Hand-over after the visit to the boatyard, for the design office.

The yard builds coastal cargo and fishing vessels. It needs a diesel generator set that supplies the whole ship at sea. We expect to sell 300 sets a year.

**Output**
- 40 kW continuously at power factor 0.8, 400/230 V, three phases and neutral, 50 Hz.
- 10% overload for one hour in twelve. Up to 4,000 running hours a year.

**Space**
- At most 1,850 mm long, 1,000 mm wide and 1,400 mm high. Dry mass at most 1,150 kg.
- It stands on four flat seats, 120 mm square, at 610 x 1,000 mm centres. Cabins are next door, so vibration must be kept out of the deck.

**Ship's connections**
- Seawater up to 32 °C is available. The inlet hose has a 45 mm bore, the overboard hose 38 mm. The waterline may be as low as the seats, and the inlet hose may drain while the set stands.
- Ventilation supplies fresh air, but cannot carry off the engine's cooling heat.
- The exhaust pipe, 56 mm bore, comes down from above.
- One power cable, 35 mm across, with M8 lugs. The ship's switchboard has the breaker.
- A 24 V battery for starting, which the set must recharge.

**Safety**
- Start and stop at the set. It must stop itself on low oil pressure, hot coolant, overspeed or loss of control supply.
- Generator to IP23. Moving parts guarded.

**Service**
- Oil, filters and other routine items reached from the long sides.
- Engine and generator replaceable separately, through a standard SAE housing and flywheel joint.
- An overhaul must not need a new engine block.

---

**What the ship asks of the shaft**

At power factor 0.8, 40 kW is 50 kVA, and 50,000 / (√3 x 400) gives 72 A a phase. I allow about 4.5 kW of alternator loss, an estimate, so the engine must give 44.5 kW. I rate it at 60 kW, which leaves a third in hand for the overload, hot air and load steps.

Two poles at 3,000 rpm would give 50 Hz from a smaller machine. With a 118 mm stroke, though, the mean piston speed would be 11.8 m/s. For 4,000 hours a year I take four poles at 1,500 rpm and 5.9 m/s. The torque is then 60,000 / 157 = 382 N·m.

Four cylinders of 105 x 118 mm make 4.09 litres. At 60 kW that means 60,000 / (0.00409 x 12.5) = 11.7 bar mean effective pressure, so the engine needs a turbocharger. A naturally aspirated six with the same cylinders would do it at 7.8 bar. But two more 122 mm pitches put the heat exchanger's front edge at 1,847 mm, with no length left for a skid to protect it. The turbocharged four fits a 1,640 mm skid.

**One beam on two layers of rubber**

A two-bearing alternator would need a flexible coupling and careful alignment. I use a single bearing, a 6310 at the tail, and let the flywheel carry the other end through three 1.5 mm spring-steel discs. The joint is SAE 3 on the housing (409.58 mm spigot, twelve M10) and SAE 11.5 on the flywheel (352.42 mm, eight M10). The disc bolts are reached through the adapter's air windows, so either machine can be exchanged.

Block, flywheel housing, adapter and alternator frame thus form one stiff beam. It stands on four bell mounts, and the skid stands on four captive rubber feet, made to be bolted to the seats. The mounts lie only 53 and 43 mm along the rails from the feet, so the 160 x 60 x 6 mm channels hardly bend. If each mount carries 250 kg, the rear bearer sees 2.45 kN x 95 mm = 233 N·m, about 16 MPa at its flange edges. The mounts are rated at 300 kg.

Two more feet on the flywheel housing carry nothing in service. They hang 64 mm above the rails and can be packed up when the alternator is away.

I estimate the centre of gravity from alternator, engine and skid. It lies (370 x 0.34 + 530 x 1.12 + 75 x 0.82) / 975 = 0.80 m from the rear end and (370 x 0.50 + 530 x 0.62 + 75 x 0.14) / 975 = 0.54 m above the seats. With 305 mm to either side, a set on loose feet would tip at about 30° of heel, and chocks only keep it from sliding. So each foot has two 11 mm holes, 90 mm apart along the rail, for M10 bolts, and its stud cannot pull out of the rubber. A rear foot carries 975 x 0.535 / 2 = 261 kg of its rated 300 kg, but only on an even keel. At 5° of heel the lower one takes 261 + 522 x 0.54 x 0.087 / 0.61 = 301 kg. So it needs a stronger foot, or its maker's word that it bears more at sea. The bell mounts must be checked for heel too.

The lifting slings hold on ribs in the rails, 390 and 1,100 mm from the rear end. Below the front bearer, at 1,280 mm, the right one would meet the pump shelf, which begins at 1,228 mm. At 1,100 mm it passes 73 mm behind the pump's inlet neck, and the front pair carries (0.80 - 0.39) / 0.71 = 58% of the weight.

**Engine**

I assume a peak gas load of 100 kN, still to be measured. On the 66 x 34 mm rod shells that is 45 MPa. On the 36 x 36 mm small-end bush it is 77 MPa, the figure I watch. Ten M14 bolts of grade 10.9 hold the head. At about 76 kN each, an inner cylinder's share of two bolts is 152 kN. The gas load leaves only 52 kN of that on the fire ring. Whether this seals must be worked out, and the bolts enlarged if it doesn't.

The block is cast iron with pressed-in liners of 2.5 mm wall. The liners, bearing shells, valve seats and guides can all be renewed, which saves block and head at overhaul. Camshaft and tappets run directly in the block's iron. Each liner stands 0.1 mm proud under a 0.9 mm soft steel fire ring. The rings take the clamping load, while O-rings in the gasket seal water and oil.

Gears of 26, 49 and 52 teeth drive the camshaft and the injection pump at half crank speed. The oil pump turns at 1,500 x 26/44 = 886 rpm and moves 22 cm³ a turn, about 19 l/min.

**Getting rid of the heat**

I estimate 40 kW of jacket heat. A radiator with a 15 K air rise would need 40 / (1.2 x 15) = 2.2 m³/s, which the ventilation cannot give. So the heat goes to seawater through 37 phosphor bronze tubes, 10 mm across. Between the tube plates they offer 37 x π x 0.010 x 0.393 = 0.46 m². With a mean difference of about 47 K they must pass 1.9 kW/m²K. Clean tubes should manage that, with little to spare for fouling. An allowance for it is still to be calculated, and may call for a longer bundle. The bundle draws out sideways for cleaning.

A flexible-impeller seawater pump primes well, but its rubber vanes wear over long hours and suffer when dry. I choose a bronze centrifugal impeller in a casing that stays full: a rubber flap closes the inlet when the set stops. I expect about 4.5 m of head at 100 l/min. The exchanger's outlet is 1.0 m above the lowest waterline, which leaves 3.5 m for tubes and hoses. The pump sits on a shelf beside the engine, and slots in the shelf tighten its belt.

**Alternator**

The stator has 48 slots and a 1.5 mm air gap. With 56 turns in series a phase at 0.7 T, 4.44 x 50 x 56 x 0.83 x 0.022 gives about 227 V, and the regulator trims the rest. The coils span two thirds of a pole pitch, which keeps third harmonics out of the neutral.

The frame is 8 mm plate, rolled and bored out to 6 mm. Six bars hold the 400 mm core in the 444 mm bore, and the fan draws air through the space between. The exciter is brushless, with its diodes behind the rear louvre. The louvre's slats leave 10.5 mm between them and rise inward. The outlet screen has 8 mm slots under a drip band.

**Making 300 a year**

Three hundred sets justify patterns and core boxes, but not die-casting moulds. So block, head, housings and manifolds are sand-cast, in iron or A356 aluminium, generally with 1.2° of draft and 2.5 to 3 mm of stock on machined faces. Crankshaft and rods are drop-forged in 42CrMo4, with 5° of draft on the rods. Pistons are forged in 2618 aluminium. Skid, brackets and terminal box are laser-cut, bent or sawn steel, so they need no tools of their own.

I buy the injection pump, injectors, turbocharger, starter, 25 A charger, filters, oil cooler, bearings, mounts, senders and regulator. The fuel actuator must be energised to run. Without current, the pump's return spring shuts off the fuel, whether the monitor or a dead supply is the cause.

**Order of assembly**

1. Weld and paint the skid, then fit feet and mounts.
2. Build the block with liners, tappets, camshaft, crank and pistons. Add flywheel housing, flywheel and timing gears, then the sump.
3. Fit the head and valve gear, legs, fuel system, starter, exhaust and cooling.
4. Build the alternator, bolt its adapter to the housing, then the discs to the flywheel.
5. Lower the unit onto its mounts. Add the seawater pump, hoses, belts, guard, terminal box and monitor.

**Check against the brief**

- Output, overload and 4,000 hours a year: to be tested on the load bench and in service.
- Size: met, at 1,640 mm long, 870 mm wide from overflow hose to pump shelf, and 1,241 mm high over the exhaust flange's bolts, within 1,850 x 1,000 x 1,400 mm.
- Dry mass: specified at 1,000 kg of the 1,150 kg allowed, to be confirmed. The first set must be weighed.
- Seats: spacing and size met, at 610 x 1,000 mm, with feet of 116 x 80 mm on 120 mm square. Their bolt holes await the yard's word. Vibration in the deck: to be tested.
- Seawater, exhaust and cable connections: met, with 45 and 38 mm hose spigots, a flange of 56 mm bore, an M50 gland of 38 mm bore and M8 studs. Priming, and cooling at 32 °C: to be tested.
- Jacket heat kept out of the ventilation: met, as it goes overboard.
- Starting and stopping by the monitor's keys, and recharging the 24 V battery: provided for, to be tested. Automatic stops: to be tested, each in turn.
- IP23: the openings keep out a 12.5 mm probe. Spray is to be tested.
- Guarded moving parts: missed. The sheet covers the front of the crank and jacket-pump pulleys, but the charger's and the seawater pump's pulleys are open. The belt guard must be enlarged to enclose both belts and all their pulleys before a set leaves us. Still to be worked out is how it closes round the charger and the seawater pump, which both move to tighten their belts. Its sheet must also stand further forward, as the pump's shaft ends 9 mm beyond the present one's plane.
- Routine service from the long sides: met for oil, filters, coolant and anode, but missed for the belts, whose guard unbolts from the front end. The larger guard must let both belts be changed from the pump's side, so none of its posts may stand inside a belt. Separate replacement: met. Overhaul without a new block: met for cylinders and main bearings, but worn camshaft or tappet bores would have to be bored out and bushed.

There are further weak spots, two of which must be cured. The seats have no holes for the feet's bolts: the yard must drill two of 11 mm in each, and has not yet agreed to it. The front bearer passes 24 mm below the sump, so the unit must be raised before the sump comes off. All four slings need a spreader wider than the skid, or they press on the turbocharger. The ribs lie 0.4 m below the centre of gravity, so the hook must hang well over 0.4 m above that spreader. The exhaust manifold is lagged except at its flanges, but the turbine, elbow and bellows are bare and hot. Removable insulating covers must enclose all three and those flanges, and their surface temperature must be measured at the end of the overload hour. Their thickness, and their room beside the turbocharger's oil line, are still to be worked out. The seawater casing is iron beside a bronze impeller, and its 7 mm wall will need inspection for corrosion, at intervals and to a least thickness still to be set.

The model that follows has neither the larger belt guard nor the insulating covers. We cannot release a set until both are in, side access to the belts included, and the yard has agreed to drill its seats. The load on feet and mounts, the fire rings' seal and the tubes' fouling must be settled by then as well.

design.py (build123d, millimetres) builds the pieces and their assembly, and ends with product, the parts list, where each made piece names the folder of its shop programs. Its other words: bodies: what moves as one, the first standing still; joins: how the copies of a body hold; joints: a tree, each at 0 in the pose drawn; stops: copies that meet at the end of a range; loops: pins that close a linkage; couples: gears, screws, belts and cables; followers: pushed along until they touch; springs: their two ends; cables: drawn only; order: each copy with the way it comes from, and how far; show: about six seconds of the product at work; yearly: how many are made in a year; spec: the ratings, loads, sizes and flows of such a product; drives: what moves each axis; tools: tool points with their payload; harnesses: wires and cables with their ends, holds and runs, cut to length. Part 1 of 11:

FILE: design.py
"""Marine diesel generator set, 40 kW: a four-cylinder turbo diesel and a single-bearing alternator on a channel skid."""

import math
from contextlib import contextmanager
from itertools import groupby

from build123d import *


def polar(r, angle, centre=(0, 0)):
    return (centre[0] + r * math.cos(math.radians(angle)), centre[1] + r * math.sin(math.radians(angle)))


def ring(r, count, start=0, centre=(0, 0)):
    return [polar(r, start + 360 * k / count, centre) for k in range(count)]


def grid(us, vs):
    return [(u, v) for u in us for v in vs]


def both(half, middle=0):
    return (middle - half, middle + half)


# ======== Sizes. A pair across the shaft is (x, z), on a level face (x, y), on a side face (y, z). ========

DRAFT, STOCK, HEAVY_STOCK, PRINT = 1.2, 2.5, 3, 18  # castings: draft, machining stock, and how far a core stands out into the mould
FORGE_DRAFT, FORGE_STOCK, JOINT_T = 5, 1.5, 0.5  # forgings, and the thickness of flat gaskets

# Skid, from the floor under the middle of its rear end
AXIS_Z = 478
SKID_L, SKID_W, FOOT_H, FOOT_EARS = 1640, 666, 50, both(45)
RAIL_H, RAIL_W, RAIL_T, END_T = 160, 60, 6, 5
RAIL_X, RAIL_TOP = SKID_W / 2 - RAIL_W, FOOT_H + RAIL_H
FOOT_X, FOOT_YS, RIB_YS = 305, (335, 1335), (390, 1100)  # the front slings pass behind the seawater pump
TUBE_W, TUBE_H, TUBE_T, TUBE_YS = 60, 120, 4, (62, SKID_L - 62)
MOUNT_H, MOUNT_EARS = 37, both(47)
REAR_MOUNT_X, REAR_MOUNT_Y, REAR_BEARER_W, REAR_BEARER_H = 178, 388, 180, 68
FRONT_MOUNT_X, FRONT_MOUNT_Y, FRONT_BEARER_W, FRONT_BEARER_H, FRONT_BEARER_RISE = 275, 1292, 140, 60, 27
FRONT_BEARER_END, LEG_Z = SKID_W / 2 - 3, RAIL_TOP + FRONT_BEARER_RISE + MOUNT_H

# Alternator, along the shaft from the face of the louvre's hub
SAE_Y, SAE_BORE, SAE_R, SAE_BOLTS = 670, 409.58, 226, ring(428.62 / 2, 12, 15)  # SAE 3 housing
DISC_D, DISC_FLOOR, DISC_BOLTS, DISC_T, DISCS = 352.42, 39.6, ring(333.38 / 2, 8, 22.5), 1.5, 3  # SAE 11.5 flywheel
BRACKET_Y, FRAME_Y, ADAPTER_Y, FRAME_R, FRAME_T, FLANGE_R = 24, 42, 556, 228, 6, 238
FRAME_L, FRAME_BORE_R, FRAME_PLATE, SPIGOT_L, SPIGOT_R = ADAPTER_Y - FRAME_Y, FRAME_R - FRAME_T, 8, 6, 223
LEAD_WINDOW, BOND_ANGLE, BOND_Y, BOND_ON_BEARER = (50, 66, 164), -70, 520, (-20, -40)
LUG_W, LUG_L, LUG_R, FRAME_BOLT_R = 28, 34, 204, 215
LUG_YS, FRAME_BOLTS = (SPIGOT_L, FRAME_L - SPIGOT_L - LUG_L), ring(FRAME_BOLT_R, 6)
ADAPTER_L, ADAPTER_T, ADAPTER_BORE, SAE_SPIGOT_L, EAR = SAE_Y - ADAPTER_Y, 16, 396, 5, (168, 193)
LOUVRE_R, LOUVRE_OPEN_R, LOUVRE_SEAT, SLAT_PITCH, LOUVRE_SCREWS = 202, 183, 13, 19, ring(188, 6, 30)
SCREEN_Y, SCREEN_L, SCREEN_T, SCREEN_SPLIT, SCREEN_SCREWS = 566, 98, 0.8, -48, grid([FLANGE_R + 11], (17, 81))
BAND_R, BAND_L, BAND_FROM, BAND_TABS = 262, 100, -32, (-25, 25, 155, 205)
ALT_FOOT_L, ALT_FOOT_T, ALT_FOOT_TOE, ALT_FOOT_ANGLE, ALT_FOOT_LIP = 252, 8, 35, 56, 8
ALT_HEIGHT = AXIS_Z - RAIL_TOP - MOUNT_H
CORE_Y, CORE_L, STATOR_R, STATOR_BORE_R, AIR_GAP = 230, 230, 200, 135, 1.5
SLOTS, SLOT_W, SLOT_RS, END_TURN, END_TURN_R, WEDGE_T = 48, 9, (138, 166), 62, 184, 1
BAR_W, BAR_NOTCH, BAR_OVER = 25, 2, 15
POLE_W, SHOE_W, SHOE_R, DAMPERS = 84, 150, 102, [polar(125, a) for a in (69, 83, 97, 111)]
COIL_W, COIL_H, FORMER_T, COIL_RODS, DAMPER_L = 24, 34, 3, grid(both(28), [SHOE_R + 4]), CORE_L + 10
COIL_END = COIL_W + FORMER_T
EXCITER_Y, EXCITER_L, EXCITER_R, ARMATURE_R, EXCITER_BOLTS = 122, 50, 122, 80, ring(113, 4, 45)
ARMATURE_SLOTS, ARMATURE_SLOT_W, ARMATURE_SLOT_RS = 24, 7, (58, 77)
BEARING_Y, BEARING_BORE, BEARING_D, BEARING_W = 40, 50, 110, 27  # ball bearing 6310
STATOR_TURNS, FIELD_TURNS, ARMATURE_TURNS, EXCITER_TURNS = 14, 140, 18, 210  # in a slot or on a pole; the stator's two paths give 230 V a phase at 0.7 T
RECTIFIER_Y, DIODE_R, DIODE_ANGLES, DIODE_PLATE_T = 96, 57, (55, 90, 125), 5
DIODES, DIODE_PLATE_SCREWS = ([polar(DIODE_R, a) for a in angles] for angles in (DIODE_ANGLES, (25, 155)))
CARRIER_D, CARRIER_T, TAIL_R, FIELD_WAYS = 158, 8, 72, ring(46, 4, 17.5)
CARRIER_KEY_Y, CARRIER_GROOVE = RECTIFIER_Y + 5, (57, RECTIFIER_Y - 2.15, RECTIFIER_Y)  # circlip DIN 471
TAILS = [polar(TAIL_R, a) for a in DIODE_ANGLES]
EXCITER_SEAT, CORE_SEAT, HUB_SEAT, FAN_Y, HUB_Y, HUB_BOLTS = 60, 80, 70, 580, 620, ring(56, 8)
DISC_Y, DISC_PILOT = SAE_Y + DISC_FLOOR - DISCS * DISC_T, 60  # the shaft's end centres the rotor in the discs

# Terminal box, from the shaft line under its rear panel
BOX_Y, BOX_L, BOX_X, BOX_TOP, BOX_T, LID_LIP = 98, 324, 234, 494, 2, 20
BOX_KNEE, BOX_FOOT_ANGLE, SADDLE_ANGLE, BOX_FOOT_YS = 100, 9.5, 18, (50, 264)
PANEL_SCREWS, LID_SCREWS, RIM_W, RIM_Z = grid(both(221), (150, 410)), grid(both(109), [480]), 16, BOX_TOP - 2 * BOX_T
POWER_GLAND, SIGNAL_GLAND, REGULATOR_AT, REGULATOR_HOLES = (203, 412), (130, 410), (169, 303), both(44)
REGULATOR_SCREWS = [(REGULATOR_AT[0] + y, REGULATOR_AT[1]) for y in REGULATOR_HOLES]
REGULATOR_TABS = grid((-27, -9, 9, 27), [-55])
BOARD_Y, BOARD_Z, BOARD_T, POST_X, STUD_XS = 235, 290, 16, 140, (-82.5, -27.5, 27.5, 82.5)
BOARD_L, BOARD_W, BOARD_SCREWS, EARTH_DROP = 268, 80, grid(both(122), both(25)), 50
CLINCH_HOLE, LUG_T, HEAVY_LUG_T, LOCK_WASHER_T, TIE_BRIDGE = 8.7, 1, 3, 0.7, (18, -27)

# Engine monitor, from its lower rear corner on the -x side; the fascia's sizes lie in its sloping front
MONITOR_AT, MONITOR_L, MONITOR_H, MONITOR_FOOT, MONITOR_TOP, MONITOR_T = (-12, 135, 1009), 247, 173, 154, 135, 1.5
MONITOR_SCREWS = [*grid((20, MONITOR_L / 2, MONITOR_L - 20), (7.5, MONITOR_H - 7.5)), *grid((7.5, MONITOR_L - 7.5), [MONITOR_H / 2])]
DISPLAYS, DISPLAY_W, DISPLAY_H = grid((60, 123), (85, 120)), 52, 19
KEYS, LAMPS, SWITCH_AT = [(38 + 19 * k, 42) for k in range(7)], [(172, 85 + 10 * k) for k in range(6)], (206, 42)
STANDOFFS, STANDOFF_L, PCB, PCB_T = grid((24, 76, 133, 184), (28, 150)), 12, (19, 189, 23, 155), 1.6
KEY_H, KEY_STROKE, SWITCH_TABS = 3.5, 0.3, grid([0], both(3.5))
HORN_HOLES = grid([136], range(24, 64, 8))  # under the buzzer
PCB_R, LOOM_HEADER, SWITCH_HEADER = 2, (173, 39.5), (175, 50)
LOOM_PINS = [("+24V", "red", 4), ("0V", "black", 2), ("START", "red", 1), ("LAMP", "red", 0.2), ("SPEED", "white", 0), ("SPEED RETURN", "black", 0), ("OIL", "yellow", 0), ("OIL RETURN", "black", 0),
             ("COOLANT", "blue", 0), ("COOLANT RETURN", "black", 0), ("SUMP", "green", 0), ("SUMP RETURN", "black", 0), ("FUEL", "red", 2), ("FUEL RETURN", "brown", 2)]  # net, colour, amps
TRAY_AT, TRAY_W, TRAY_L, TRAY_H, TRAY_T = (70, 110), 112, 180, 19, 2
TRAY_SCREWS, ISOLATORS = grid(both(42), both(78)), grid(both(32), both(56))
ISOLATOR_H = MONITOR_AT[2] - TRAY_H - AXIS_Z - BOX_TOP
LOOM_D, BRANCH_D, LID_CLIP, BLOCK_CLIPS, SIDE_CLIP = 22, 14, (-28, 293), [(-50, 294), (96, 248)], (28, 178)
SOCKET_AT, PLUG_WAY, PLATE_AT, PLATE_RIVETS = (72, 224), 58, (71, 53), grid(both(41), both(23))

# Engine, from the crank's axis in the middle of the block
ENGINE_Y, BLOCK_END, DECK, SKIRT, CASE_X, RAIL_OUT = 1090, 275, 333, -75, 146, 160
BLOCK_LEFT, BLOCK_RIGHT, DECK_RIGHT = -86, 118, 124
BORE, THROW, ROD_L, CYLINDER_PITCH, CROWN = 105, 59, 200, 122, 74
CYLINDERS = [CYLINDER_PITCH * k for k in (1.5, 0.5, -0.5, -1.5)]
MAINS = [CYLINDER_PITCH * k for k in (2, 1, 0, -1, -2)]
THROWS, FIRING = (THROW, -THROW, -THROW, THROW), (0, 540, 180, 360)  # order 1-3-4-2
MAIN_D, MAIN_SEAT, MAIN_W, WALL_W, CAP_W, CAP_H, CAP_BOLTS = 80, 85, 34, 30, 140, 62, both(55)
PIN_D, PIN_SEAT, PIN_W, WRIST_D, WRIST_L, ROD_BOLTS, ROD_CAP_H, ROD_SPOT_D, BIG_END = 66, 70, 40, 36, 86, both(42), 30, 24, 51.5
ROD_PINS, ROD_PIN_D, ROD_PIN_L = grid(both(41.5), [10.5]), 4, 12  # both on one side, so that a cap goes on one way only
LINER_D, LINER_L, LINER_FLANGE, LINER_PROUD = 110, 205, 118, 0.1
RING_ZS, RING_HEIGHTS = (58, 49, 37), (2.5, 2.5, 5)  # two compression rings and an oil control ring
RUN, KEY_PLAY = 0.06, 0.08  # play of a plain bearing, taken off the shaft; a hub's keyway is D10 to DIN 6885
BUSH_GRIP, BUSH_PLAY = 0.06, 0.04  # wrapped bushes are drawn as sold: pressed in, their bores close by the grip and keep this play
JOURNAL_FILLET, TANG_D, CAP_REGISTER, WEB_T, END_WALL, BORE_FOOT = 2, 5, 22, 14, 16, 126
THRUST_R = 52  # the middle saddle is faced on both sides for the flanged shell
GALLERY, COOLER_WAY, COOLER_PORTS, OIL_CORNER, ROCKER_FEED = (-90, 98), (-74, 160), both(146), (98, 253.5, 60), (6, 8)  # oil ways
HEAD_DOWELS, HOUSING_DOWELS, CASE_DOWELS, FLYWHEEL_DOWEL, DOWEL_D = grid([-95], both(230)), grid(both(115), [0]), [(-100, 30), (45, 185)], polar(33, 30), 8
CORE_PLUGS, CORE_PLUG_D, BOSS_X = grid((-183, 76, 190), [232]), 36, CASE_X + 6
SPARE_BOSSES, SPARE_X, SIDE_PLUG, REAR_RECESS = grid((-92, 40), [214]), BLOCK_RIGHT + 7, (221, 295), (52, 282)
PAD_X, LEG_W, LEG_T, LEG_BOLT_ZS, LEG_BOLT_YS = 166, 128, 10, (-22, 30), both(46)
LEG_BOLTS = [(FRONT_MOUNT_Y - ENGINE_Y + y, z) for y, z in grid(LEG_BOLT_YS, LEG_BOLT_ZS)]
LEG_BACK, LEG_TOE, GUSSET_T, GUSSET_H = PAD_X + LEG_T - FRONT_MOUNT_X, 31, 8, 158
SHELF_SEAT_X, SHELF_PLATE_Z, SHELF_TOP, SHELF_T, SHELF_L = 213, 385, 400, 10, 296
SHELF_BOLTS = grid(both(32), both(33))
SUMP_BOLTS = grid(both(149), [86 * k for k in range(-3, 4)])
SUMP_X, SUMP_GASKET_T, SUMP_FLANGE_T, SUMP_DEEP, SUMP_SHALLOW = 135, 1, 11, 165, 125
SUMP_END_H, SUMP_FRONT_BOLTS = 61, grid((-35, 16, 67, 118), [-126])  # a lip under the gear case is bolted to the sump's front from outside
SUMP_ENDS = (1 - BLOCK_END, BLOCK_END)  # the rear end stands clear of the flywheel housing
CASE_DRAINS, CASE_DRAIN_D = grid((-10, 92), [-100]), 16  # from the gear case's floor into the sump
BRIDGE_L, BRIDGE_T, BRIDGE_H, BRIDGE_TAP = CAP_W - 0.04, 15, 20, 9  # it closes the caps' register under the crank's tail
BRIDGE_BOLTS = grid(both(45), [SKIRT + BRIDGE_H / 2])
SUMP_END_Z = SKIRT - SUMP_GASKET_T - SUMP_END_H
SUMP_SENDER, SUMP_PLUG, SUMP_DIP, SUMP_RETURN = (13, -127), (-95, -105), (-20, -95), (50, -56)
SUMP_DRAIN, SUMP_DRAIN_Z, DIP_KNEE, DIP_SLOPE, OIL_LEVELS = (0, -200), -SUMP_DEEP - 6, -87, 15, (-92, -106)  # the levels of 8 and 6 litres
HOUSING_L, HOUSING_WALL, HOUSING_RIM, HOUSING_BOLTS = ENGINE_Y - BLOCK_END - SAE_Y, 12, 33, [*grid(both(115), both(40)), (-58, 125), (30, 140)]
REAR_FOOT_Y, REAR_FOOT_Z, REAR_FOOT_BOLTS, REAR_FOOT_SLOT = 48, -204, grid(both(23), (62, 108)), grid([50], both(8))
RING_Y, RING_W, RING_SEAT_R, FLYWHEEL_HUB, FLYWHEEL_BOLTS = 95, 18, 178, 120, ring(33, 6)
RING_PINS, RING_PIN_D, RING_PIN_L = ring(182.5, 4, 45), ROD_PIN_D, ROD_PIN_L  # they back up the ring gear's shrink fit
CRANK_TAIL, CRANK_NOSE, NOSE_D, FLANGE_D = SAE_Y + FLYWHEEL_HUB - ENGINE_Y, 398, 50, 100
PICKUP_ANGLE, PICKUP_R = 45, 230
SUCTION_AT, SUCTION_BOLTS, DIP_X, DRAIN_X, SOCKET_Z = (98, 246.5), both(19), 174, 182, -22
SUCTION_Z, SUCTION_STAY, SUCTION_STAY_T = -160, (98, 0), 4
FITTING_THREADS, FITTING_STUD, FITTING_STOP = (14, 22), 10, 12  # of the dipstick's tube and the turbocharger's drain
OIL_TAP, OIL_SENDER_X, OIL_SENDER_Y, COCK_AT, ENGINE_EARTH = (-15, 150), -138, -122, (-244, 148), (-122, 120)
SMALL_RING, LARGE_RING = (11.5, 1.3), (22, 1.3)  # bore and cord of the O-rings under head and oil cooler, squeezed to 1
COOLER_AT, COOLER_GROOVE = (-20, 250), (21, 0.5)  # bore and depth of the groove round each oil port; with the gasket's hole it is 74% full
COOLER_HALF, COOLER_PORT_Z = (178, 54), COOLER_WAY[1] - COOLER_AT[1]
PORT_BOLTS = [(y + out * math.copysign(21, y), COOLER_PORT_Z + z) for y in COOLER_PORTS for out, z in ((1, 13), (-1, -5))]  # astride each port, clear of the block's oil ways
COOLER_BOLTS = grid((-165, -55, 55, 165), both(42)) + PORT_BOLTS

# Timing gears and their case, from the block's front face
MODULE, CRANK_TEETH, IDLER_TEETH, CAM_TEETH, OIL_TEETH, RING_TEETH, PINION_TEETH, PINION_SHIFT = 3, 26, 49, 52, 44, 128, 11, 0.4
IDLER_WAY, CAM_WAY, PUMP_WAY, OIL_WAY, BACKLASH, RING_BACKLASH, RING_CHAMFER = 120, 12, 165, -18, 0.15, 0.3, 2
IDLER = polar(MODULE * (CRANK_TEETH + IDLER_TEETH) / 2, IDLER_WAY)
CAM = polar(MODULE * (IDLER_TEETH + CAM_TEETH) / 2, CAM_WAY, IDLER)
PUMP = polar(MODULE * (IDLER_TEETH + CAM_TEETH) / 2, PUMP_WAY, IDLER)
OIL_PUMP = polar(MODULE * (CRANK_TEETH + OIL_TEETH) / 2, OIL_WAY)
STARTER_X, STARTER_BOLTS, PINION_THROW = MODULE * ((RING_TEETH + PINION_TEETH) / 2 + PINION_SHIFT), ring(60, 2, 115), 20
GEAR_Y, GEAR_W, GEAR_HUB_D, CASE_BACK, CASE_DEPTH, COVER_FLANGE, COVER_DEPTH = 15, 22, 52, 8, 40, 6, 20
CASE_OUTLINE = [(-292, 78), (-175, 22), (-122, -20), (-60, -114), (45, -114), (150, -114), (187, -70), (187, 50), (187, 170), (150, 224), (60, 224), (20, 196),
                (-70, 196), (-150, 230), (-255, 230), (-295, 200), (-297, 137)]
CASE_BOLTS, THRUST_SCREWS = [(-100, 0), (-105, 62), (10, 145), (125, 55), (-85, -40), (105, 180)], ring(37, 2)
CASE_LIP = (SUMP_FRONT_BOLTS[0][0] - 11, SUMP_FRONT_BOLTS[-1][0] + 11)
GUARD_POSTS, GUARD_Y = [(20, 120), (130, 185), (120, -82)], 1556

# Cylinder head and valve gear, from the middle of the head's underside
GASKET_T, HEAD_H, HEAD_LEFT = 1, 94, -105
HEAD_BOLTS = grid(both(58), MAINS)
VALVE_X, VALVE_OFFSET, VALVE_TIP, VALVE_RECESS, STEM_D, INLET_D, EXHAUST_D = 6, 25, 136, 1, 9, 44, 38
SPRING_SEAT, SPRING_L, GUIDE_Z, GUIDE_L, GUIDE_D, LASH = 80, 42, 60, 40, 15, 0.4
SPRING_D, SPRING_WIRE, SPRING_COILS, SPRING_FREE = 32, 4, 4.5, 52  # 260 N shut, 530 N open
ROCKER_X, ROCKER_W, ROCKER_SHAFT_D, PAD_R, PAD_STOCK = 58, 22, 20, 8, 0.45
BALL_R, CUP_R, CUP_DEEP, BALL_DROP = 3.8, 4, 3, 3.5  # a pushrod's ball joints; the upper one is level with the rocker's shaft at half lift
ROCKER_Z, VALVE_ARM, ROD_ARM = VALVE_TIP + LASH + PAD_R, ROCKER_X - VALVE_X, CAM[0] - ROCKER_X - (CUP_R - BALL_R) / 2
CAM_BASE, CAM_LIFT, CAM_NOSE, CAM_FLANK, CAM_HALF, CAM_JOURNAL, TAPPET_L = 19, 7, 5, 54, 60, 54, 72  # three-arc cam
TAPPET_SEAT, TAPPET_D, TAPPET_GUIDE = 52, 16, (165, 205)
SEAT_TOP, NOZZLE_L, NOZZLE_WASHER_T, BAFFLE_Z, BAFFLE_SCREWS = 10, 24, 1, 85, grid((12, 52), [-222])
NOZZLE_PROUD = 3.5  # along its axis the nozzle's tip stands this far out of the flame face, over the piston's bowl
NOZZLE_SEAT = NOZZLE_L - NOZZLE_PROUD - NOZZLE_WASHER_T
INLET_PEAK, EXHAUST_PEAK = 466, 254  # crank degrees after firing
VALVES = [(y + side * VALVE_OFFSET, (fire + peak) / 2) for side, peak in ((1, INLET_PEAK), (-1, EXHAUST_PEAK)) for y, fire in zip(CYLINDERS, FIRING)]
PORT_Z, INLET_PORT, EXHAUST_PORT, INLET_PORT_OFFSET = 44, 32, 28, 34
TILT, NOZZLE_X, INJECTOR_SEAT, INJECTOR_L, CLAMP_BOLTS = 15, -14, 106, 145, both(21)
CLAMP_T, LEAK_OFF_Z, LEAK_OFF_H = 10, 125.5, 17
COVER_XS, COVER_YS, COVER_H, BREATHER_H, COVER_GASKET_T = (-20, 112), (-271, 264), 98, 119, 1.5
COVER_BOLTS, FILLER_AT, BREATHER_AT, BREATHER_D, BREATHER_L = grid([30], (-CYLINDER_PITCH, 0, CYLINDER_PITCH)), (48, 66), (-241, 95), 22, 38
FILLER_D, FILLER_PITCH = 36, 2
REAR_PLATE_BOLTS = [*grid((-85, -20, 40, 96), [12]), *grid((-20, 40, 96), [81]), (-85, 58)]
INTAKE_BOLTS = [(y + dy, z) for y in CYLINDERS for dy, z in ((INLET_PORT_OFFSET, 12), (-10, 86))]
EXHAUST_BOLTS = [*((y + dy, 11) for y in CYLINDERS for dy in both(14)), *((CYLINDERS[k], 85) for k in (0, 1, 3, 2))]  # the last, under the turbocharger, is a stud
EXHAUST_SPACER, STUD_ENDS = (16, 8.6, 10), (10, 20)  # the spacers let the bolts follow the manifold as it grows; stud DIN 939
LOG, LOG_R, LOG_YS, BLANK_BOLTS, BOOST_TAP = (160, 48), 28, (-266, 152), grid([0], both(33)), (-168, 165, 84)
TRANSFERS = [(x, y + dy) for y in CYLINDERS for x, dy in ((-69, -20), (-69, 20), (68, 0))]  # coolant from block to head
RISER_AT, RISER_TOP, RISER_BOLTS = (-146, 105), 109, both(38)
EYE_Y, EYE_BOLTS = 246, (45, 75)
THERMOSTAT_X, THERMOSTAT_Z, THERMOSTAT_OUT, THERMOSTAT_TOP, THERMOSTAT_BOLTS = 48, 50, 30, 128, grid(both(36), both(24))
THERMOSTAT_FOOT_T, BYPASS_D, BYPASS_BORE, BYPASS_HOSE_D, BYPASS_R, BYPASS_SOCKET, BYPASS_STUB_L = 12, 18, 15, 25, 30, 12, 44
FUEL_BRACKET_BOLTS = grid([-250], (25, 60))

# Fuel and oil, in the product's frame unless a unit's own is named
PUMP_BOLTS, DELIVERY_YS, DELIVERY_TOP = grid(both(42), both(42)), (-55, -87, -119, -151), 182  # from the pump's flange
ACTUATOR_AT, ACTUATOR_STROKE, ACTUATOR_LEAD, STOP_PIVOT = (-58, -300, -14), 12, (10, 12), (-258, 32)
ACTUATOR_BRACKET_T, ACTUATOR_SCREWS, GOVERNOR_SCREWS = 6, grid(both(18, ACTUATOR_AT[0]), (-315, -365)), grid(both(15), [-255])
GOVERNOR_X, PUMP_STAY_Y, PUMP_STAY_W, PUMP_STAY_T, PUMP_STAY_ZS = 46, -202, 30, 6, (15, 40)
GOVERNOR_LUGS = grid(both(GOVERNOR_X + 5), (-15, 55))
PUMP_STAY_BOLTS = grid([BLOCK_END + PUMP_STAY_Y], PUMP_STAY_ZS)
FUEL_FILTER_AT, FUEL_CAN_D, FUEL_CAN_H, FUEL_HEAD_H, FUEL_HEAD_BOLTS = (-228, 862, 745), 82, 125, 30, grid((2, 28), [44])
OIL_FILTER_AT, OIL_CAN_D, OIL_CAN_H, OIL_PAD_X, OIL_HEAD_BOLTS = (-213, 946, 484), 96, 128, -152, grid(both(58), (16, 42))
OIL_HEAD_WAYS = [(0, 28), (-22, 28)]  # out of the filter and into it
BANJO_H, BANJO_D, HOSE_D, SEAL_T = 15, 20, 12, 1  # an eye with its two copper rings
BANJO_FACES = (SEAL_T, BANJO_H - SEAL_T)
FUEL_PIPE_D, FUEL_PIPE_BORE, FUEL_PIPE_R, NIPPLE_D, NIPPLE_H = 6, 2, 18, 9, 4
FUEL_NIPPLE, OIL_NIPPLE = (16, 8, 32), (20, 12, 38)  # thread, bore and length; each stands one diameter deep in its head
FILTER_SEAL, CHAMBER_R, FUEL_FEED, OIL_FEED = (62, 71), 29, (-22, -13), (6, OIL_HEAD_WAYS[1][0])  # both cans are fed inside their sealing ring
CONE_D, CONE_DEEP = 8, 3  # the 60 degree seat of a pipe's nipple
FILTER_WAYS = (36, 44)  # depths of the fuel filter's inlet and outlet
BLEED_AT, BLEED_Z, BLEED_TAP = (-19, 4), 38, 16
PUMP_OIL_TAP, CAMBOX_INLET, CAMBOX_JET, CAMBOX_D = (-61, GALLERY[1]), (-47, 19), 0.8, 44  # the injection pump takes 0.6 l/min of engine oil
CAMBOX_WEIRS = [polar(23, angle - TILT) for angle in (-15, 195)]  # they keep a bath under its cams, and spill into the gear case
CLAMP_X, CLAMP_Y, CLAMP_BOSS_Z, CLAMP_POST_L, CLAMP_STUD, CLAMP_TAP = -168, 16, 90, 64, 10, 14  # posts on the intake manifold hold the injection pipes
LANE_PITCH, LANE_START, LANE_ENDS, JAW_W, JAW_L, JAW_T, JAW_GAP = 16, -195, (-113, -113, -135, -140), 16, 60, 6, 0.6  # the pipes run level and side by side through their clamp

# Turbocharger and exhaust, from the mouth of the compressor
TURBO_AT, TURBO_OUTLET, TURBO_OIL_Y, TURBINE_Y, TURBO_END = (229, 868, 991), (-50, 59), 117, 172, 207
TURBO_FOOT_X, TURBO_FOOT_Z, TURBO_CORE_R, DRAIN_BOLTS = -60, -80, 30, both(19)
TURBO_FOOT_BOLTS = grid(both(18, TURBO_FOOT_X), both(39, TURBINE_Y))
OIL_UNION_AT, OIL_PIPE_BORE, PIPE_CLIP_X, PIPE_CLIP_AT, PIPE_CLIP_T = (134, 1040, 764), 4, 125, (-90, 318), 0.4
TURBINE_BOLT_R, ELBOW_BOSS_L = 43, 30
TURBINE_BOLTS = ring(TURBINE_BOLT_R, 4, 90)  # the first, behind the stack's flange, is a stud
STACK_Y, STACK_Z, STACK_L, STACK_FLANGE, STACK_BOLTS = 275, 46, 189, 80, grid(both(31), both(31))
FILTER_D, FILTER_L, CHARGE_D, CHARGE_Z = 166, 178, 52, 1142

# Heat exchanger, from the tube bundle's axis above the crank
EXCHANGER_AT, TANK_XS, TANK_R, TANK_TOP, BUNDLE_R, END_R, END_FLANGE = (0, 1516, 962), (-220, 165), 70, 142, 58, 87, 14
SHELL_XS = (TANK_XS[0] - END_FLANGE, TANK_XS[1] + END_FLANGE)
END_BOLTS, TUBE_PLATE_T, TUBE_D, TUBE_PITCH, BAFFLE_XS = ring(77, 6), 10, 10, 15, [-122 + 48 * k for k in range(5)]
TUBES = [(TUBE_PITCH * (i + j / 2), TUBE_PITCH * j * math.sqrt(3) / 2) for j in range(-3, 4) for i in range(-3, 4) if abs(i + j) <= 3]
NECK_X, INLET_Z, OUTLET_X, GAUGE_AT, SEA_IN_Z, SEA_OUT_Z = -126, 90, -168, (-234, 67), -16, 38
GAUGE_SEAT, GAUGE_WAY, FILL_TAP, COVER_NOSE, SPIGOT_SEAT = -95, (-200, 67), (-182, 100), 64, 12
HANGER_XS, HANGER_T, HANGER_TOP_BOLTS, HANGER_FOOT_BOLTS = (-68, 127), 8, grid(both(16), (57, 88)), grid([-21], (-128, -98))
ELBOW_BOLTS, SPIGOT_D, SPIGOT_BORE, WATER_HOSE_D, WATER_SPIGOT_L, STUB_L = both(36), 38, 32, 48, 42, 108
TANK_T, PAD_T, SHELL_D, SHELL_INLET_X, PLUG_Z, PLUG_BOSS_L, FILL_BOSS_L, NECK_H, OUTLET_SEAT, OUTLET_L = 3, 12, 121, 115, 112, 9, 14, 18, -58.5, 38
PAD_Y, TANK_RIM, OVERFLOW_Z, CAP_SEAT = -TANK_R - PAD_T, TANK_TOP - TANK_T, 9, 25

# Belt drives
BELT_W, BELT_H, BELT_FOOT, BELT_YS = 13, 8, 7.5, (1500, 1522)  # section A
CRANK_PULLEY_R, JACKET_PULLEY_R, CHARGER_PULLEY_R, SEA_PULLEY_R = 66, 58, 36, 60
JACKET_Z, JACKET_BOLTS, JACKET_INLET, JACKET_TAP = 272, [(58, -20), (47, 45), (-55, 45), (-75, -48), (-4, -63)], (-125, 48), (0, 45, 45)
CHARGER_AT, CHARGER_PIVOT, CHARGER_EAR, CHARGER_LUG_Y = (252, 1337, 711), (-18, -82), (62, 62), 68
STRAP_Y, STRAP_Z, SENDER_Z, THERMOSTAT_TAB = 60, -8, 98, (23.5, 0)  # on the thermostat housing
SEA_PUMP_AT, SEA_FEET, SEA_OUTLET, SEA_OUTLET_Z, SEA_OUTLET_BOLTS = (365, 1245, 507), grid(both(104), (18, 130)), (62, 99), 160, both(36)
RELAY_AT, RELAY_BOLTS, FUSE_AT = (96, 10), both(30), (-32, 28)
PULLEY_Y, PULLEY_W, PULLEY_HUB_D, PULLEY_HUB_L, PULLEY_BORE = ENGINE_Y + BLOCK_END + GEAR_Y + GEAR_W, 20, 36, 34, 17
JACKET_SEAT, SEA_SEAT = BELT_YS[0] - ENGINE_Y - BLOCK_END - PULLEY_W / 2, BELT_YS[1] - SEA_PUMP_AT[1] - PULLEY_W / 2
SMALL_KEY = (5, 16, 3, 2.3)  # DIN 6885: width, length, and the depths in shaft and hub

# Oil pump, from its shaft on the block's front face: rotors of 22 cm3 give 19 l/min at 886 rpm
LOBES, ECCENTRIC, LOBE_CIRCLE, LOBE_R, GEROTOR_D, GEROTOR_W = 5, 4.5, 34, 14.5, 64, 20
GEROTOR, GEROTOR_Y = (-ECCENTRIC, 0), CASE_BACK - GEROTOR_W
OIL_SPIGOT_D, OIL_SPIGOT_L, OIL_BODY_D, OIL_BODY_L, OIL_COVER_T = 48, 41, 72, 15.5, 6
DELIVERY_AT = (98, 247.5)  # both ports open on the spigot, behind the recess for the body
OIL_PUMP_BOLTS = [polar(44, a, GEROTOR) for a in (-45, 55, 112)]
KIDNEY_R, KIDNEY_W, KIDNEY_FLOOR, KIDNEYS = 17, 8, -31, [(-140, -40), (40, 140)]  # suction and delivery
RELIEF_WAY, RELIEF_SEAT, RELIEF_FEED, RELIEF_D, RELIEF_THROAT, RELIEF_FLOOR, RELIEF_LIFT = (22, 30), 4, -10, 14, 8, 13, 4  # in the oil filter head
RELIEF_SPRING_D, RELIEF_WIRE, RELIEF_COILS, RELIEF_FREE = 10, 1.2, 14, 54  # 22 N, so that it opens at 4.4 bar

# Water pumps, along their shafts; each has two bearings 6004 and a face seal
SPINDLE_D, RACE_D, RACE_W, SEAL_BORE, SEAL_D, SEAL_W, SEAL_HEAD_L, WEEP_BORE, WEEP_D, IMPELLER_BORE = 20, 42, 12, 16, 36, 8, 16, 24, 4, 14
RACE_GRIP = 0.01  # seats k5 and N7
RACE_SEAT = RACE_D - RACE_GRIP
NOSE_BACK, RACE_BACK, RACE_FLOAT, CIRCLIP_T, CIRCLIP_D, STUD_L = 5, 11, 0.2, 1.75, 44.5, 20  # from the pulley's shoulder; circlip DIN 472
VANES, VANE_T, VANE_R, VANE_SWEEP, SHROUD_T, IMPELLER_HUB_D, IMPELLER_HUB_L, VANE_GAP = 6, 5, 22, (0, 40, 70), 5, 26, 22, 0.5
JACKET_IMPELLER, JACKET_FACE, JACKET_EYE, JACKET_SEAL, JACKET_RACE = (84, 14), 22, 54, 66, 82  # 90 l/min against 2.5 m at 1700 rpm
JACKET_VOLUTE, JACKET_OUTLET, JACKET_FLANGE_T = (-4, 2, 49), (-54, -26, 15), 8
SEA_IMPELLER, SEA_FACE, SEA_EYE, SEA_SEAL, SEA_RACE = (112, 12), 97, 44, 142, 190  # 100 l/min against 4.5 m at 1650 rpm
SEA_XS, SEA_TOP, SEA_L, SEA_BASE, SEA_BASE_T, SEA_INLET, SEA_MOUTH = (-76, 80), 146, 128, SHELF_TOP - SEA_PUMP_AT[2], 12, (0, 98), -7
SEA_EARS, SEA_DRAIN, SEA_PRIMER, SEA_PRIMER_Z, FLAP_T, SEA_COVER_T, SEA_NECK_L, SEA_NECK_BORE = ring(42, 2, 140), (0, -72), (0, 50), 150, 3, 10, 62, 34
SEA_WALL, SEA_VOLUTE, SEA_BACK, SEA_OPENING, SEA_FLANGE_D, SEA_FLANGE_T, SEA_BOLTS = 7, (3, -3, 63), 132, 116, 152, 10, ring(67, 4, 45)
SEA_SHROUD = SEA_FACE + VANE_GAP + SEA_IMPELLER[1] + SHROUD_T


# ======== Sketches and features ========

ADD, CUT, KEEP = Mode.ADD, Mode.SUBTRACT, Mode.INTERSECT
WAYS = {"X": Vector(1, 0, 0), "Y": Vector(0, 1, 0), "Z": Vector(0, 0, 1)}
HERE, GATHERED = (Location(),), []


def plane(axis, at):
    return {"X": Plane.YZ.offset(at), "Y": Plane.XZ.offset(-at), "Z": Plane.XY.offset(at)}[axis]


def way(side):
    return WAYS[side[1]] * (1 if side[0] == "+" else -1)


def spin(angle):
    """A turn about the shaft, from +x toward +z: the way the engine runs."""
    return Rot(0, -angle, 0)


def spun(count, start=0):
    return [spin(start + 360 * k / count) for k in range(count)]


def along(ys):
    return [Pos(0, y, 0) for y in ys]


def spot(frame, *point):
    return (frame * Pos(*point)).position


def rounded(points, radii, closed):
    """A wire through the points, with an arc of the given radius at each corner."""
    points, edges, ends = [Vector(p) for p in points], [], []
    for k, (corner, r) in enumerate(zip(points, radii)):
        back, on = (points[k - 1] - corner).normalized(), (points[(k + 1) % len(points)] - corner).normalized()
        half = math.radians(back.get_angle(on)) / 2
        if not r or half > 1.565:
            ends.append((corner, None, corner))
            continue
        reach, middle = r / math.tan(half), corner + (back + on).normalized() * (r / math.sin(half) - r)
        ends.append((corner + back * reach, middle, corner + on * reach))
    for k, (start, middle, end) in enumerate(ends):
        if middle is not None:
            edges.append(Edge.make_three_point_arc(start, middle, end))
        following = ends[(k + 1) % len(ends)][0]
        if (closed or k < len(ends) - 1) and (following - end).length > 1e-6:
            edges.append(Edge.make_line(end, following))
    return Wire(edges)


def outline(*corners, r=0):
    """A polygon; a corner is (u, v) or (u, v, its own radius)."""
    return [Face(rounded([c[:2] for c in corners], [c[2] if len(c) > 2 else r for c in corners], True))]


def rect(u0, u1, v0, v1, r=0):
    return outline((u0, v0), (u1, v0), (u1, v1), (u0, v1), r=r)


def discs(d, places=((0, 0),), bore=0):
    return [Pos(*p) * Face(Wire.make_circle(d / 2), [Wire.make_circle(bore / 2)] if bore else []) for p in places]


def hexes(flats, places=((0, 0),)):
    return [face for p in places for face in outline(*ring(flats / math.sqrt(3), 6, 0, p))]


def sector(r0, r1, a0, a1):
    inner, outer = ([polar(r, a) for a in (a0, (a0 + a1) / 2, a1)] for r in (r0, r1))
    return [Face(Wire([Edge.make_three_point_arc(*outer), Edge.make_line(outer[2], inner[2]), Edge.make_three_point_arc(*inner[::-1]), Edge.make_line(inner[0], outer[0])]))]


def band(*circles):
    """What a taut band encloses round circles (u, v, r) that are given anticlockwise."""
    pairs, edges = list(zip(circles, circles[1:] + circles[:1])), []
    normals = [math.degrees(math.atan2(b[1] - a[1], b[0] - a[0]) - math.acos((a[2] - b[2]) / math.dist(a[:2], b[:2]))) for a, b in pairs]
    for k, (a, b) in enumerate(pairs):
        wrap = (normals[k] - normals[k - 1]) % 360
        edges.append(Edge.make_three_point_arc(*(polar(a[2], normals[k - 1] + wrap * f, a) for f in (0, 0.5, 1))))
        edges.append(Edge.make_line(polar(a[2], normals[k], a), polar(b[2], normals[k], b)))
    return [Face(Wire(edges))]


def oval(r, ears, ear_r, centre=(0, 0)):
    """A two-bolt flange."""
    return band((*ears[0], ear_r), (*centre, r), (*ears[1], ear_r), (*centre, r))


def without(sketch, holes):
    return list(Compound(sketch).cut(*holes).faces())


def shifted(places, by):
    return [(u + by[0], v + by[1]) for u, v in places]


def beside(points, gap, closed=False):
    """The line that runs at this gap to the left of the points, and which way it turns at each."""
    points, out = [Vector(p) for p in points], []
    for k, p in enumerate(points):
        before = p - points[k - 1] if k or closed else points[1] - p
        after = points[(k + 1) % len(points)] - p if k < len(points) - 1 or closed else before
        a, b = (Vector(-v.Y, v.X).normalized() for v in (before, after))
        q = p + (a + b) * (gap / (1 + a.dot(b)))
        out.append((q.X, q.Y, before.cross(after).Z))
    return out


def inset(points, gap, r):
    return outline(*(p[:2] for p in beside(points, gap, True)), r=r)


def strip(points, t, r):
    """The section of a sheet of thickness t, bent along these middle points with inside radius r."""
    left, right = ([(u, v, 0 if abs(turn) < 1e-6 else r if turn * side > 0 else r + t) for u, v, turn in beside(points, side * t / 2)] for side in (1, -1))
    return outline(*right, *left[::-1])


def toothed(teeth, phase, shift=0, backlash=BACKLASH):
    """A 20 degree involute wheel with the middle of a tooth at the angle phase."""
    pitch, pressure = MODULE * teeth / 2, math.radians(20)
    base, tip, root = pitch * math.cos(pressure), pitch + MODULE * (1 + shift), pitch - MODULE * (1.25 - shift)
    thick = MODULE * (math.pi / 2 + 2 * shift * math.tan(pressure)) - backlash

    def half(r):
        angle = math.acos(min(base / r, 1))
        return math.degrees(thick / 2 / pitch + math.tan(pressure) - pressure - math.tan(angle) + angle)

    start, edges = max(base, root), []
    for k in range(teeth):
        middle = phase + 360 * k / teeth
        for side in (-1, 1):
            edges.append(Edge.make_three_point_arc(*(polar(r, middle + side * half(r)) for r in (start, 0.6 * start + 0.4 * tip, tip))))
            if start > root:
                edges.append(Edge.make_line(*(polar(r, middle + side * half(start)) for r in (root, start))))
        edges.append(Edge.make_three_point_arc(*(polar(tip, middle + side * half(tip)) for side in (-1, 0, 1))))
        edges.append(Edge.make_three_point_arc(*(polar(root, middle + a) for a in (half(start), 180 / teeth, 360 / teeth - half(start)))))
    return [Face(Wire(edges))]


def meshing(phase, teeth, direction, mate_teeth):
    """The phase of the wheel that stands in this direction from one of the given phase."""
    return direction + 180 + (180 + (direction - phase) * teeth) / mate_teeth


def feature(solids, mode, at=HERE):
    solids = [solid.moved(place) for place in at for solid in solids]
    if GATHERED:
        GATHERED[-1].append((mode, solids))
    else:
        add(solids, mode=mode)


@contextmanager
def together():
    """A group of features: pads that follow each other are added in one operation, and cuts likewise."""
    GATHERED.append([])
    try:
        yield
    finally:
        features = GATHERED.pop()
    for mode, run in groupby(features, key=lambda entry: entry[0]):
        add([solid for _, solids in run for solid in solids], mode=mode)


def pad(sketch, axis, a, b, r=(0, 0), mode=ADD, at=HERE, draft=0):
    """Extrudes a sketch from a to b along an axis; it narrows toward b by the draft, and r rounds the edges at a and at b."""
    solids, toward = [], WAYS[axis] * math.copysign(1, b - a)
    for face in sketch:
        solid = extrude(plane(axis, a) * face, abs(b - a), dir=toward, mode=Mode.PRIVATE).solid()
        if draft:
            solid = solid.draft(solid.faces().sort_by(Axis((0, 0, 0), toward))[1:-1], Plane(WAYS[axis] * a, z_dir=toward), draft)
        for end, radius in zip((0, -1), r):
            if radius:
                solid = solid.fillet(radius, solid.faces().sort_by(Axis((0, 0, 0), toward))[end].edges())
        solids.append(solid)
    feature(solids, mode, at)


def cut(sketch, axis, a, b, r=(0, 0), at=HERE, draft=0):
    pad(sketch, axis, a, b, r, CUT, at, draft)


def parted(sketch, axis, a, parting, b, r=(0, 0), mode=ADD, at=HERE, draft=DRAFT):
    """A pad that narrows both ways from a mould's parting."""
    for end, radius in zip((a, b), r):
        pad(sketch, axis, parting, end, (0, radius), mode, at, draft)


def blend(part, r, where=None):
    """Fillets the sharp inside corners of a casting, or those of them whose middle passes a test."""
    faces, corners = {}, []
    for face in part.faces():
        for edge in face.edges():
            faces.setdefault(edge, []).append(face)
    for edge, pair in faces.items():
        middle = edge @ 0.5
        if len(pair) == 2 and (where is None or where(middle)):
            a, b = (face.normal_at(middle) for face in pair)
            if a.get_angle(b) > 15 and a.cross(edge % 0.5).dot(b) > 0:
                corners.append(edge)
    add(part.solid().fillet(r, corners), mode=Mode.REPLACE)


def drill(d, places, axis, a, b, at=HERE):
    cut(discs(d, places), axis, a, b, at=at)


def bore(d, axis, a, b, at=HERE):
    cut(discs(d), axis, a, b, at=at)


def face_off(side, level, within=None, at=HERE):
    """Takes a casting's stock off a face."""
    cut(within or rect(-600, 600, -600, 600), side[1], level, level + 10 * (1 if side[0] == "+" else -1), at=at)


def turn(profile, axis, centre=(0, 0), mode=ADD, at=HERE):
    """Revolves a closed profile of (radius, place along the axis[, corner radius])."""
    across = plane(axis, 0)
    origin = across.from_local_coords(centre)
    sketch = Plane(origin, across.x_dir, across.x_dir.cross(WAYS[axis])) * outline(*profile)[0]
    feature(revolve(sketch, Axis(origin, WAYS[axis]), mode=Mode.PRIVATE).solids(), mode, at)


def stepped(start, *steps):
    """The profile of a shaft from its steps (diameter, up to)."""
    profile = [(0, start)]
    for d, end in steps:
        profile += [(d / 2, start), (d / 2, end)]
        start = end
    return [*profile, (0, start)]


def led_in(start, *steps, lead=1.5):
    """The outside of a shaft from its end, by rising steps (diameter, up to); each begins with a lead-in of about 20 degrees."""
    profile = []
    for d, end in steps:
        profile += [(d / 2 - lead / 3, start), (d / 2, start + math.copysign(lead, end - start)), (d / 2, end)]
        start = end
    return profile


def eased(d, start, end, size=1):
    """A bore from start to end, with a chamfer at each mouth."""
    step = math.copysign(size, end - start)
    return [(d / 2 + size, start), (d / 2, start + step), (d / 2, end - step), (d / 2 + size, end)]


def chamfered(d, a, b, edge=0.5):
    """The outside of a plain round, from a to b."""
    step = math.copysign(edge, b - a)
    return [(d / 2 - edge, a), (d / 2, a + step), (d / 2, b - step), (d / 2 - edge, b)]


def centre_holes(tail, nose, axis="Y"):
    for end, inward in ((tail, 4), (nose, -4)):
        turn([(0, end), (4 * math.tan(math.radians(30)), end), (0, end + inward)], axis, mode=CUT)


def bend_radii(points, r):
    """Bends have radius r, or what the straights leave room for."""
    radii = [0]
    for k in range(1, len(points) - 1):
        back, on = points[k - 1] - points[k], points[k + 1] - points[k]
        room = min(back.length * (0.96 if k == 1 else 0.49), on.length * (0.96 if k == len(points) - 2 else 0.49))
        radii.append(min(r, math.floor(room * math.tan(math.radians(min(back.get_angle(on), 179)) / 2))))
    return [*radii, 0]


def pipe(points, d, r, inside=0, mode=ADD, at=HERE):
    """Sweeps a round section through the points."""
    points = [Vector(p) for p in points]
    section = Plane(points[0], z_dir=points[1] - points[0]) * discs(d, bore=inside)[0]
    feature(sweep(section, rounded(points, bend_radii(points, r), False), mode=Mode.PRIVATE).solids(), mode, at)


def mitred_pipe(points, d, r, mode=ADD, at=HERE):
    """The same run with its bends built of short straight lengths, as in a core box."""
    points = [Vector(p) for p in points]
    corners = points[:1]
    for bend in rounded(points, bend_radii(points, r), False).edges().filter_by(GeomType.CIRCLE):
        count = math.ceil(math.degrees(bend.length / bend.radius) / 23)
        corners += [bend.arc_center + (bend @ ((k + 0.5) / count) - bend.arc_center) / math.cos(bend.length / bend.radius / count / 2) for k in range(count)]
    section = Plane(points[0], z_dir=points[1] - points[0]) * discs(d)[0]
    feature(sweep(section, Wire.make_polygon([*corners, points[-1]], False), transition=Transition.RIGHT, mode=Mode.PRIVATE).solids(), mode, at)


def drilling(mouth, end, d, before=0, beyond=0):
    """A straight way; a slanted one begins in the air before its mouth."""
    ahead = (Vector(end) - mouth).normalized()
    return Vector(mouth) - ahead * before, Vector(end) + ahead * beyond, d


def sunk(d, deep, places):
    """Holes that run from each place against its z."""
    return [drilling(place.position, spot(place, 0, 0, -deep), d) for place in places]


def drill_ways(drillings):
    feature([extrude(Plane(mouth, z_dir=end - mouth) * discs(d)[0], (end - mouth).length, mode=Mode.PRIVATE) for mouth, end, d in drillings], CUT)


def tap_holes(table):
    """A row is size, pitch, depth and places."""
    drill_ways(hole for d, _, deep, places in table for hole in sunk(d, deep, places))


def mill_faces(table):
    """A row is side, level, and the rectangle that the cutter keeps to."""
    feature([extrude(plane(side[1], level) * rect(*within or both(600) * 2)[0], 10, dir=way(side), mode=Mode.PRIVATE) for side, level, within in table], CUT)


def seats(frame, side, at, places=((0, 0),)):
    """Places on a face, each with its z pointing out to that side."""
    face = plane(side[1], at)
    return [frame * Plane(face.from_local_coords(p), face.x_dir, way(side)).location for p in places]


def from_start(points):
    return [Vector(p) - Vector(points[0]) for p in points]


def sleeve(d, inside, length, axis="Z"):
    with BuildPart() as part:
        pad(discs(d, bore=inside), axis, 0, length)
    return part.part


def tube(points, d, inside, r):
    """A bent pipe or hose, with its origin at its first point."""
    with BuildPart() as part:
        pipe(from_start(points), d, r, inside)
    return part.part


def pipe_flange(d, r, ears, hole, thick):
    with BuildPart() as part:
        pad(oval(r, grid(ears, [0]), hole), "Z", 0, thick)
        cut(discs(d + 0.1) + discs(hole, grid(ears, [0])), "Z", 0, thick)
    return part.part


def gasket(sketch, holes, axis="Z"):
    with BuildPart() as part:
        pad(without(sketch, holes), axis, 0, JOINT_T)
    return part.part


def flange_gasket(d, r, ears, hole):
    return gasket(oval(r, grid(ears, [0]), hole), discs(d) + discs(hole, grid(ears, [0])))


def beaded(length):
    """The outside of a hose spigot, from its plain end."""
    r = SPIGOT_D / 2
    return [(r, 0), (r, length - 6), (r + 0.8, length - 5), (r + 0.8, length - 3), (r - 0.5, length)]


def hose_spigot(length):
    with BuildPart() as part:
        turn([(SPIGOT_BORE / 2, 0), *beaded(length), (SPIGOT_BORE / 2, length)], "Z")
    return part.part


# ======== Frames of the modules ========

ALT = Pos(0, 0, AXIS_Z)
BOX = ALT * Pos(0, BOX_Y, 0)
SAE = ALT * Pos(0, SAE_Y, 0)
ENGINE = ALT * Pos(0, ENGINE_Y, 0)
FRONT = ENGINE * Pos(0, BLOCK_END, 0)
SUMP = ENGINE * Pos(0, 0, SKIRT - SUMP_GASKET_T)
HEAD = ENGINE * Pos(0, 0, DECK + GASKET_T)
COVER = HEAD * Pos(0, 0, HEAD_H + COVER_GASKET_T)
NOZZLES = [Pos(NOZZLE_X, y, 0) * spin(TILT) for y in CYLINDERS]
INJECTION = FRONT * Pos(PUMP[0], 0, PUMP[1]) * spin(TILT)
STARTER = SAE * Pos(STARTER_X, HOUSING_L - JOINT_T, 0)

JACKET = FRONT * Pos(0, 0, JACKET_Z)
THERMOSTAT = HEAD * Pos(THERMOSTAT_X, BLOCK_END, THERMOSTAT_Z)
TURBO, EXCHANGER, CHARGER, SEA_PUMP, MONITOR = (Pos(*p) for p in (TURBO_AT, EXCHANGER_AT, CHARGER_AT, SEA_PUMP_AT, MONITOR_AT))
FUEL_FILTER, OIL_FILTER = Pos(*FUEL_FILTER_AT), Pos(*OIL_FILTER_AT)
STACK = TURBO * Pos(0, STACK_Y, STACK_Z)
TRAY = MONITOR * Pos(*TRAY_AT, -TRAY_H)
FASCIA = Plane((MONITOR_FOOT, 0, 0), (0, 1, 0), (MONITOR_H, 0, MONITOR_FOOT - MONITOR_TOP)).location
ABOUT = Rot(0, 0, 180)


def sides(x, y, z):
    """The right-hand place, and the same piece turned about for the left."""
    return [Pos(x, y, z), Pos(-x, y, z) * ABOUT]


# ======== Standard parts ========

HEX = {4: (7, 2.8, 3.2), 5: (8, 3.5, 4.7), 6: (10, 4, 5.2), 8: (13, 5.3, 6.8), 10: (16, 6.4, 8.4), 12: (18, 7.5, 10.8), 14: (21, 8.8, 12.8), 16: (24, 10, 14.8)}  # flats, head, nut
WASHERS = {8: (8.4, 16, 1.6), 10: (10.5, 20, 2), 12: (13, 24, 2.5)}
SPRING_WASHER = (18, 8.4, 2)  # DIN 6796, pressed flat
SEALING_RINGS = {8: (14, SEAL_T), 10: (14, SEAL_T), 20: (24, 1.5), 30: (36, 2)}  # DIN 7603: outside, thickness
PLUGS = {20: (14, 25, 19, 12), 30: (16, 36, 24, 14)}  # DIN 910: stud, collar, flats, head
CLINCH = {3: (4.2, 6.3, 1.5), 6: (CLINCH_HOLE, 11, 4)}  # hole, body, height
PAN = {3: (5.6, 2.4), 4: (8, 3.1)}


def make_bolt(d, length):
    with BuildPart() as part:
        pad(hexes(HEX[d][0]), "Z", 0, HEX[d][1])
        pad(discs(d), "Z", -length, 0)
    return part.part


def make_cap_screw(d, length):
    with BuildPart() as part:
        turn(stepped(-length, (d, 0), (HEX[d][0], d)), "Z")
        cut(hexes(0.75 * d), "Z", d / 2, d)
    return part.part


def make_screw(d, length):
    across, high = PAN[d]
    with BuildPart() as part:
        turn([(0, -length), (d / 2, -length), (d / 2, 0), (across / 2, 0), (across / 2, high, high / 2), (0, high)], "Z")
        cut(rect(*both(d / 2), *both(0.4)), "Z", high / 2, high, at=[Rot(0, 0, a) for a in (0, 90)])
    return part.part


def make_countersunk_screw(d, length):
    with BuildPart() as part:
        turn([(0, -length), (d / 2, -length), (d / 2, -0.62 * d), (1.12 * d, 0), (0, 0)], "Z")
        cut(hexes(round(0.6 * d)), "Z", -0.4 * d, 0)
    return part.part


def nut(d, flats, high):
    with BuildPart() as part:
        pad(hexes(flats), "Z", 0, high)
        bore(d, "Z", 0, high)
    return part.part


def make_nut(d):
    return nut(d, HEX[d][0], HEX[d][2])


def make_lock_nut(d):
    flats, _, high = HEX[d]
    with BuildPart() as part:
        add(nut(d, flats, high))
        turn([(d / 2, high), (0.47 * flats, high), (0.4 * flats, high + 0.3 * d), (d / 2, high + 0.3 * d)], "Z")
    return part.part


def make_lock_washer():
    with BuildPart() as part:
        pad(discs(11, bore=6.4), "Z", 0, LOCK_WASHER_T)
        cut(rect(4.3, 6, -0.3, 0.3), "Z", 0, LOCK_WASHER_T, at=[Rot(0, 0, a) for a in range(0, 360, 30)])
    return part.part


def make_washer(d):
    return sleeve(WASHERS[d][1], WASHERS[d][0], WASHERS[d][2])


def make_spring_washer():
    return sleeve(*SPRING_WASHER)


def make_clinch_nut(d):
    hole, body, high = CLINCH[d]
    with BuildPart() as part:
        turn(stepped(-0.9, (hole, 0), (body, high)), "Z")
        bore(d, "Z", -1, high)
    return part.part


def make_set_screw(d, length):
    with BuildPart() as part:
        pad(discs(d), "Z", -length, 0)
        cut(hexes(d / 2), "Z", -0.4 * d, 0)
    return part.part
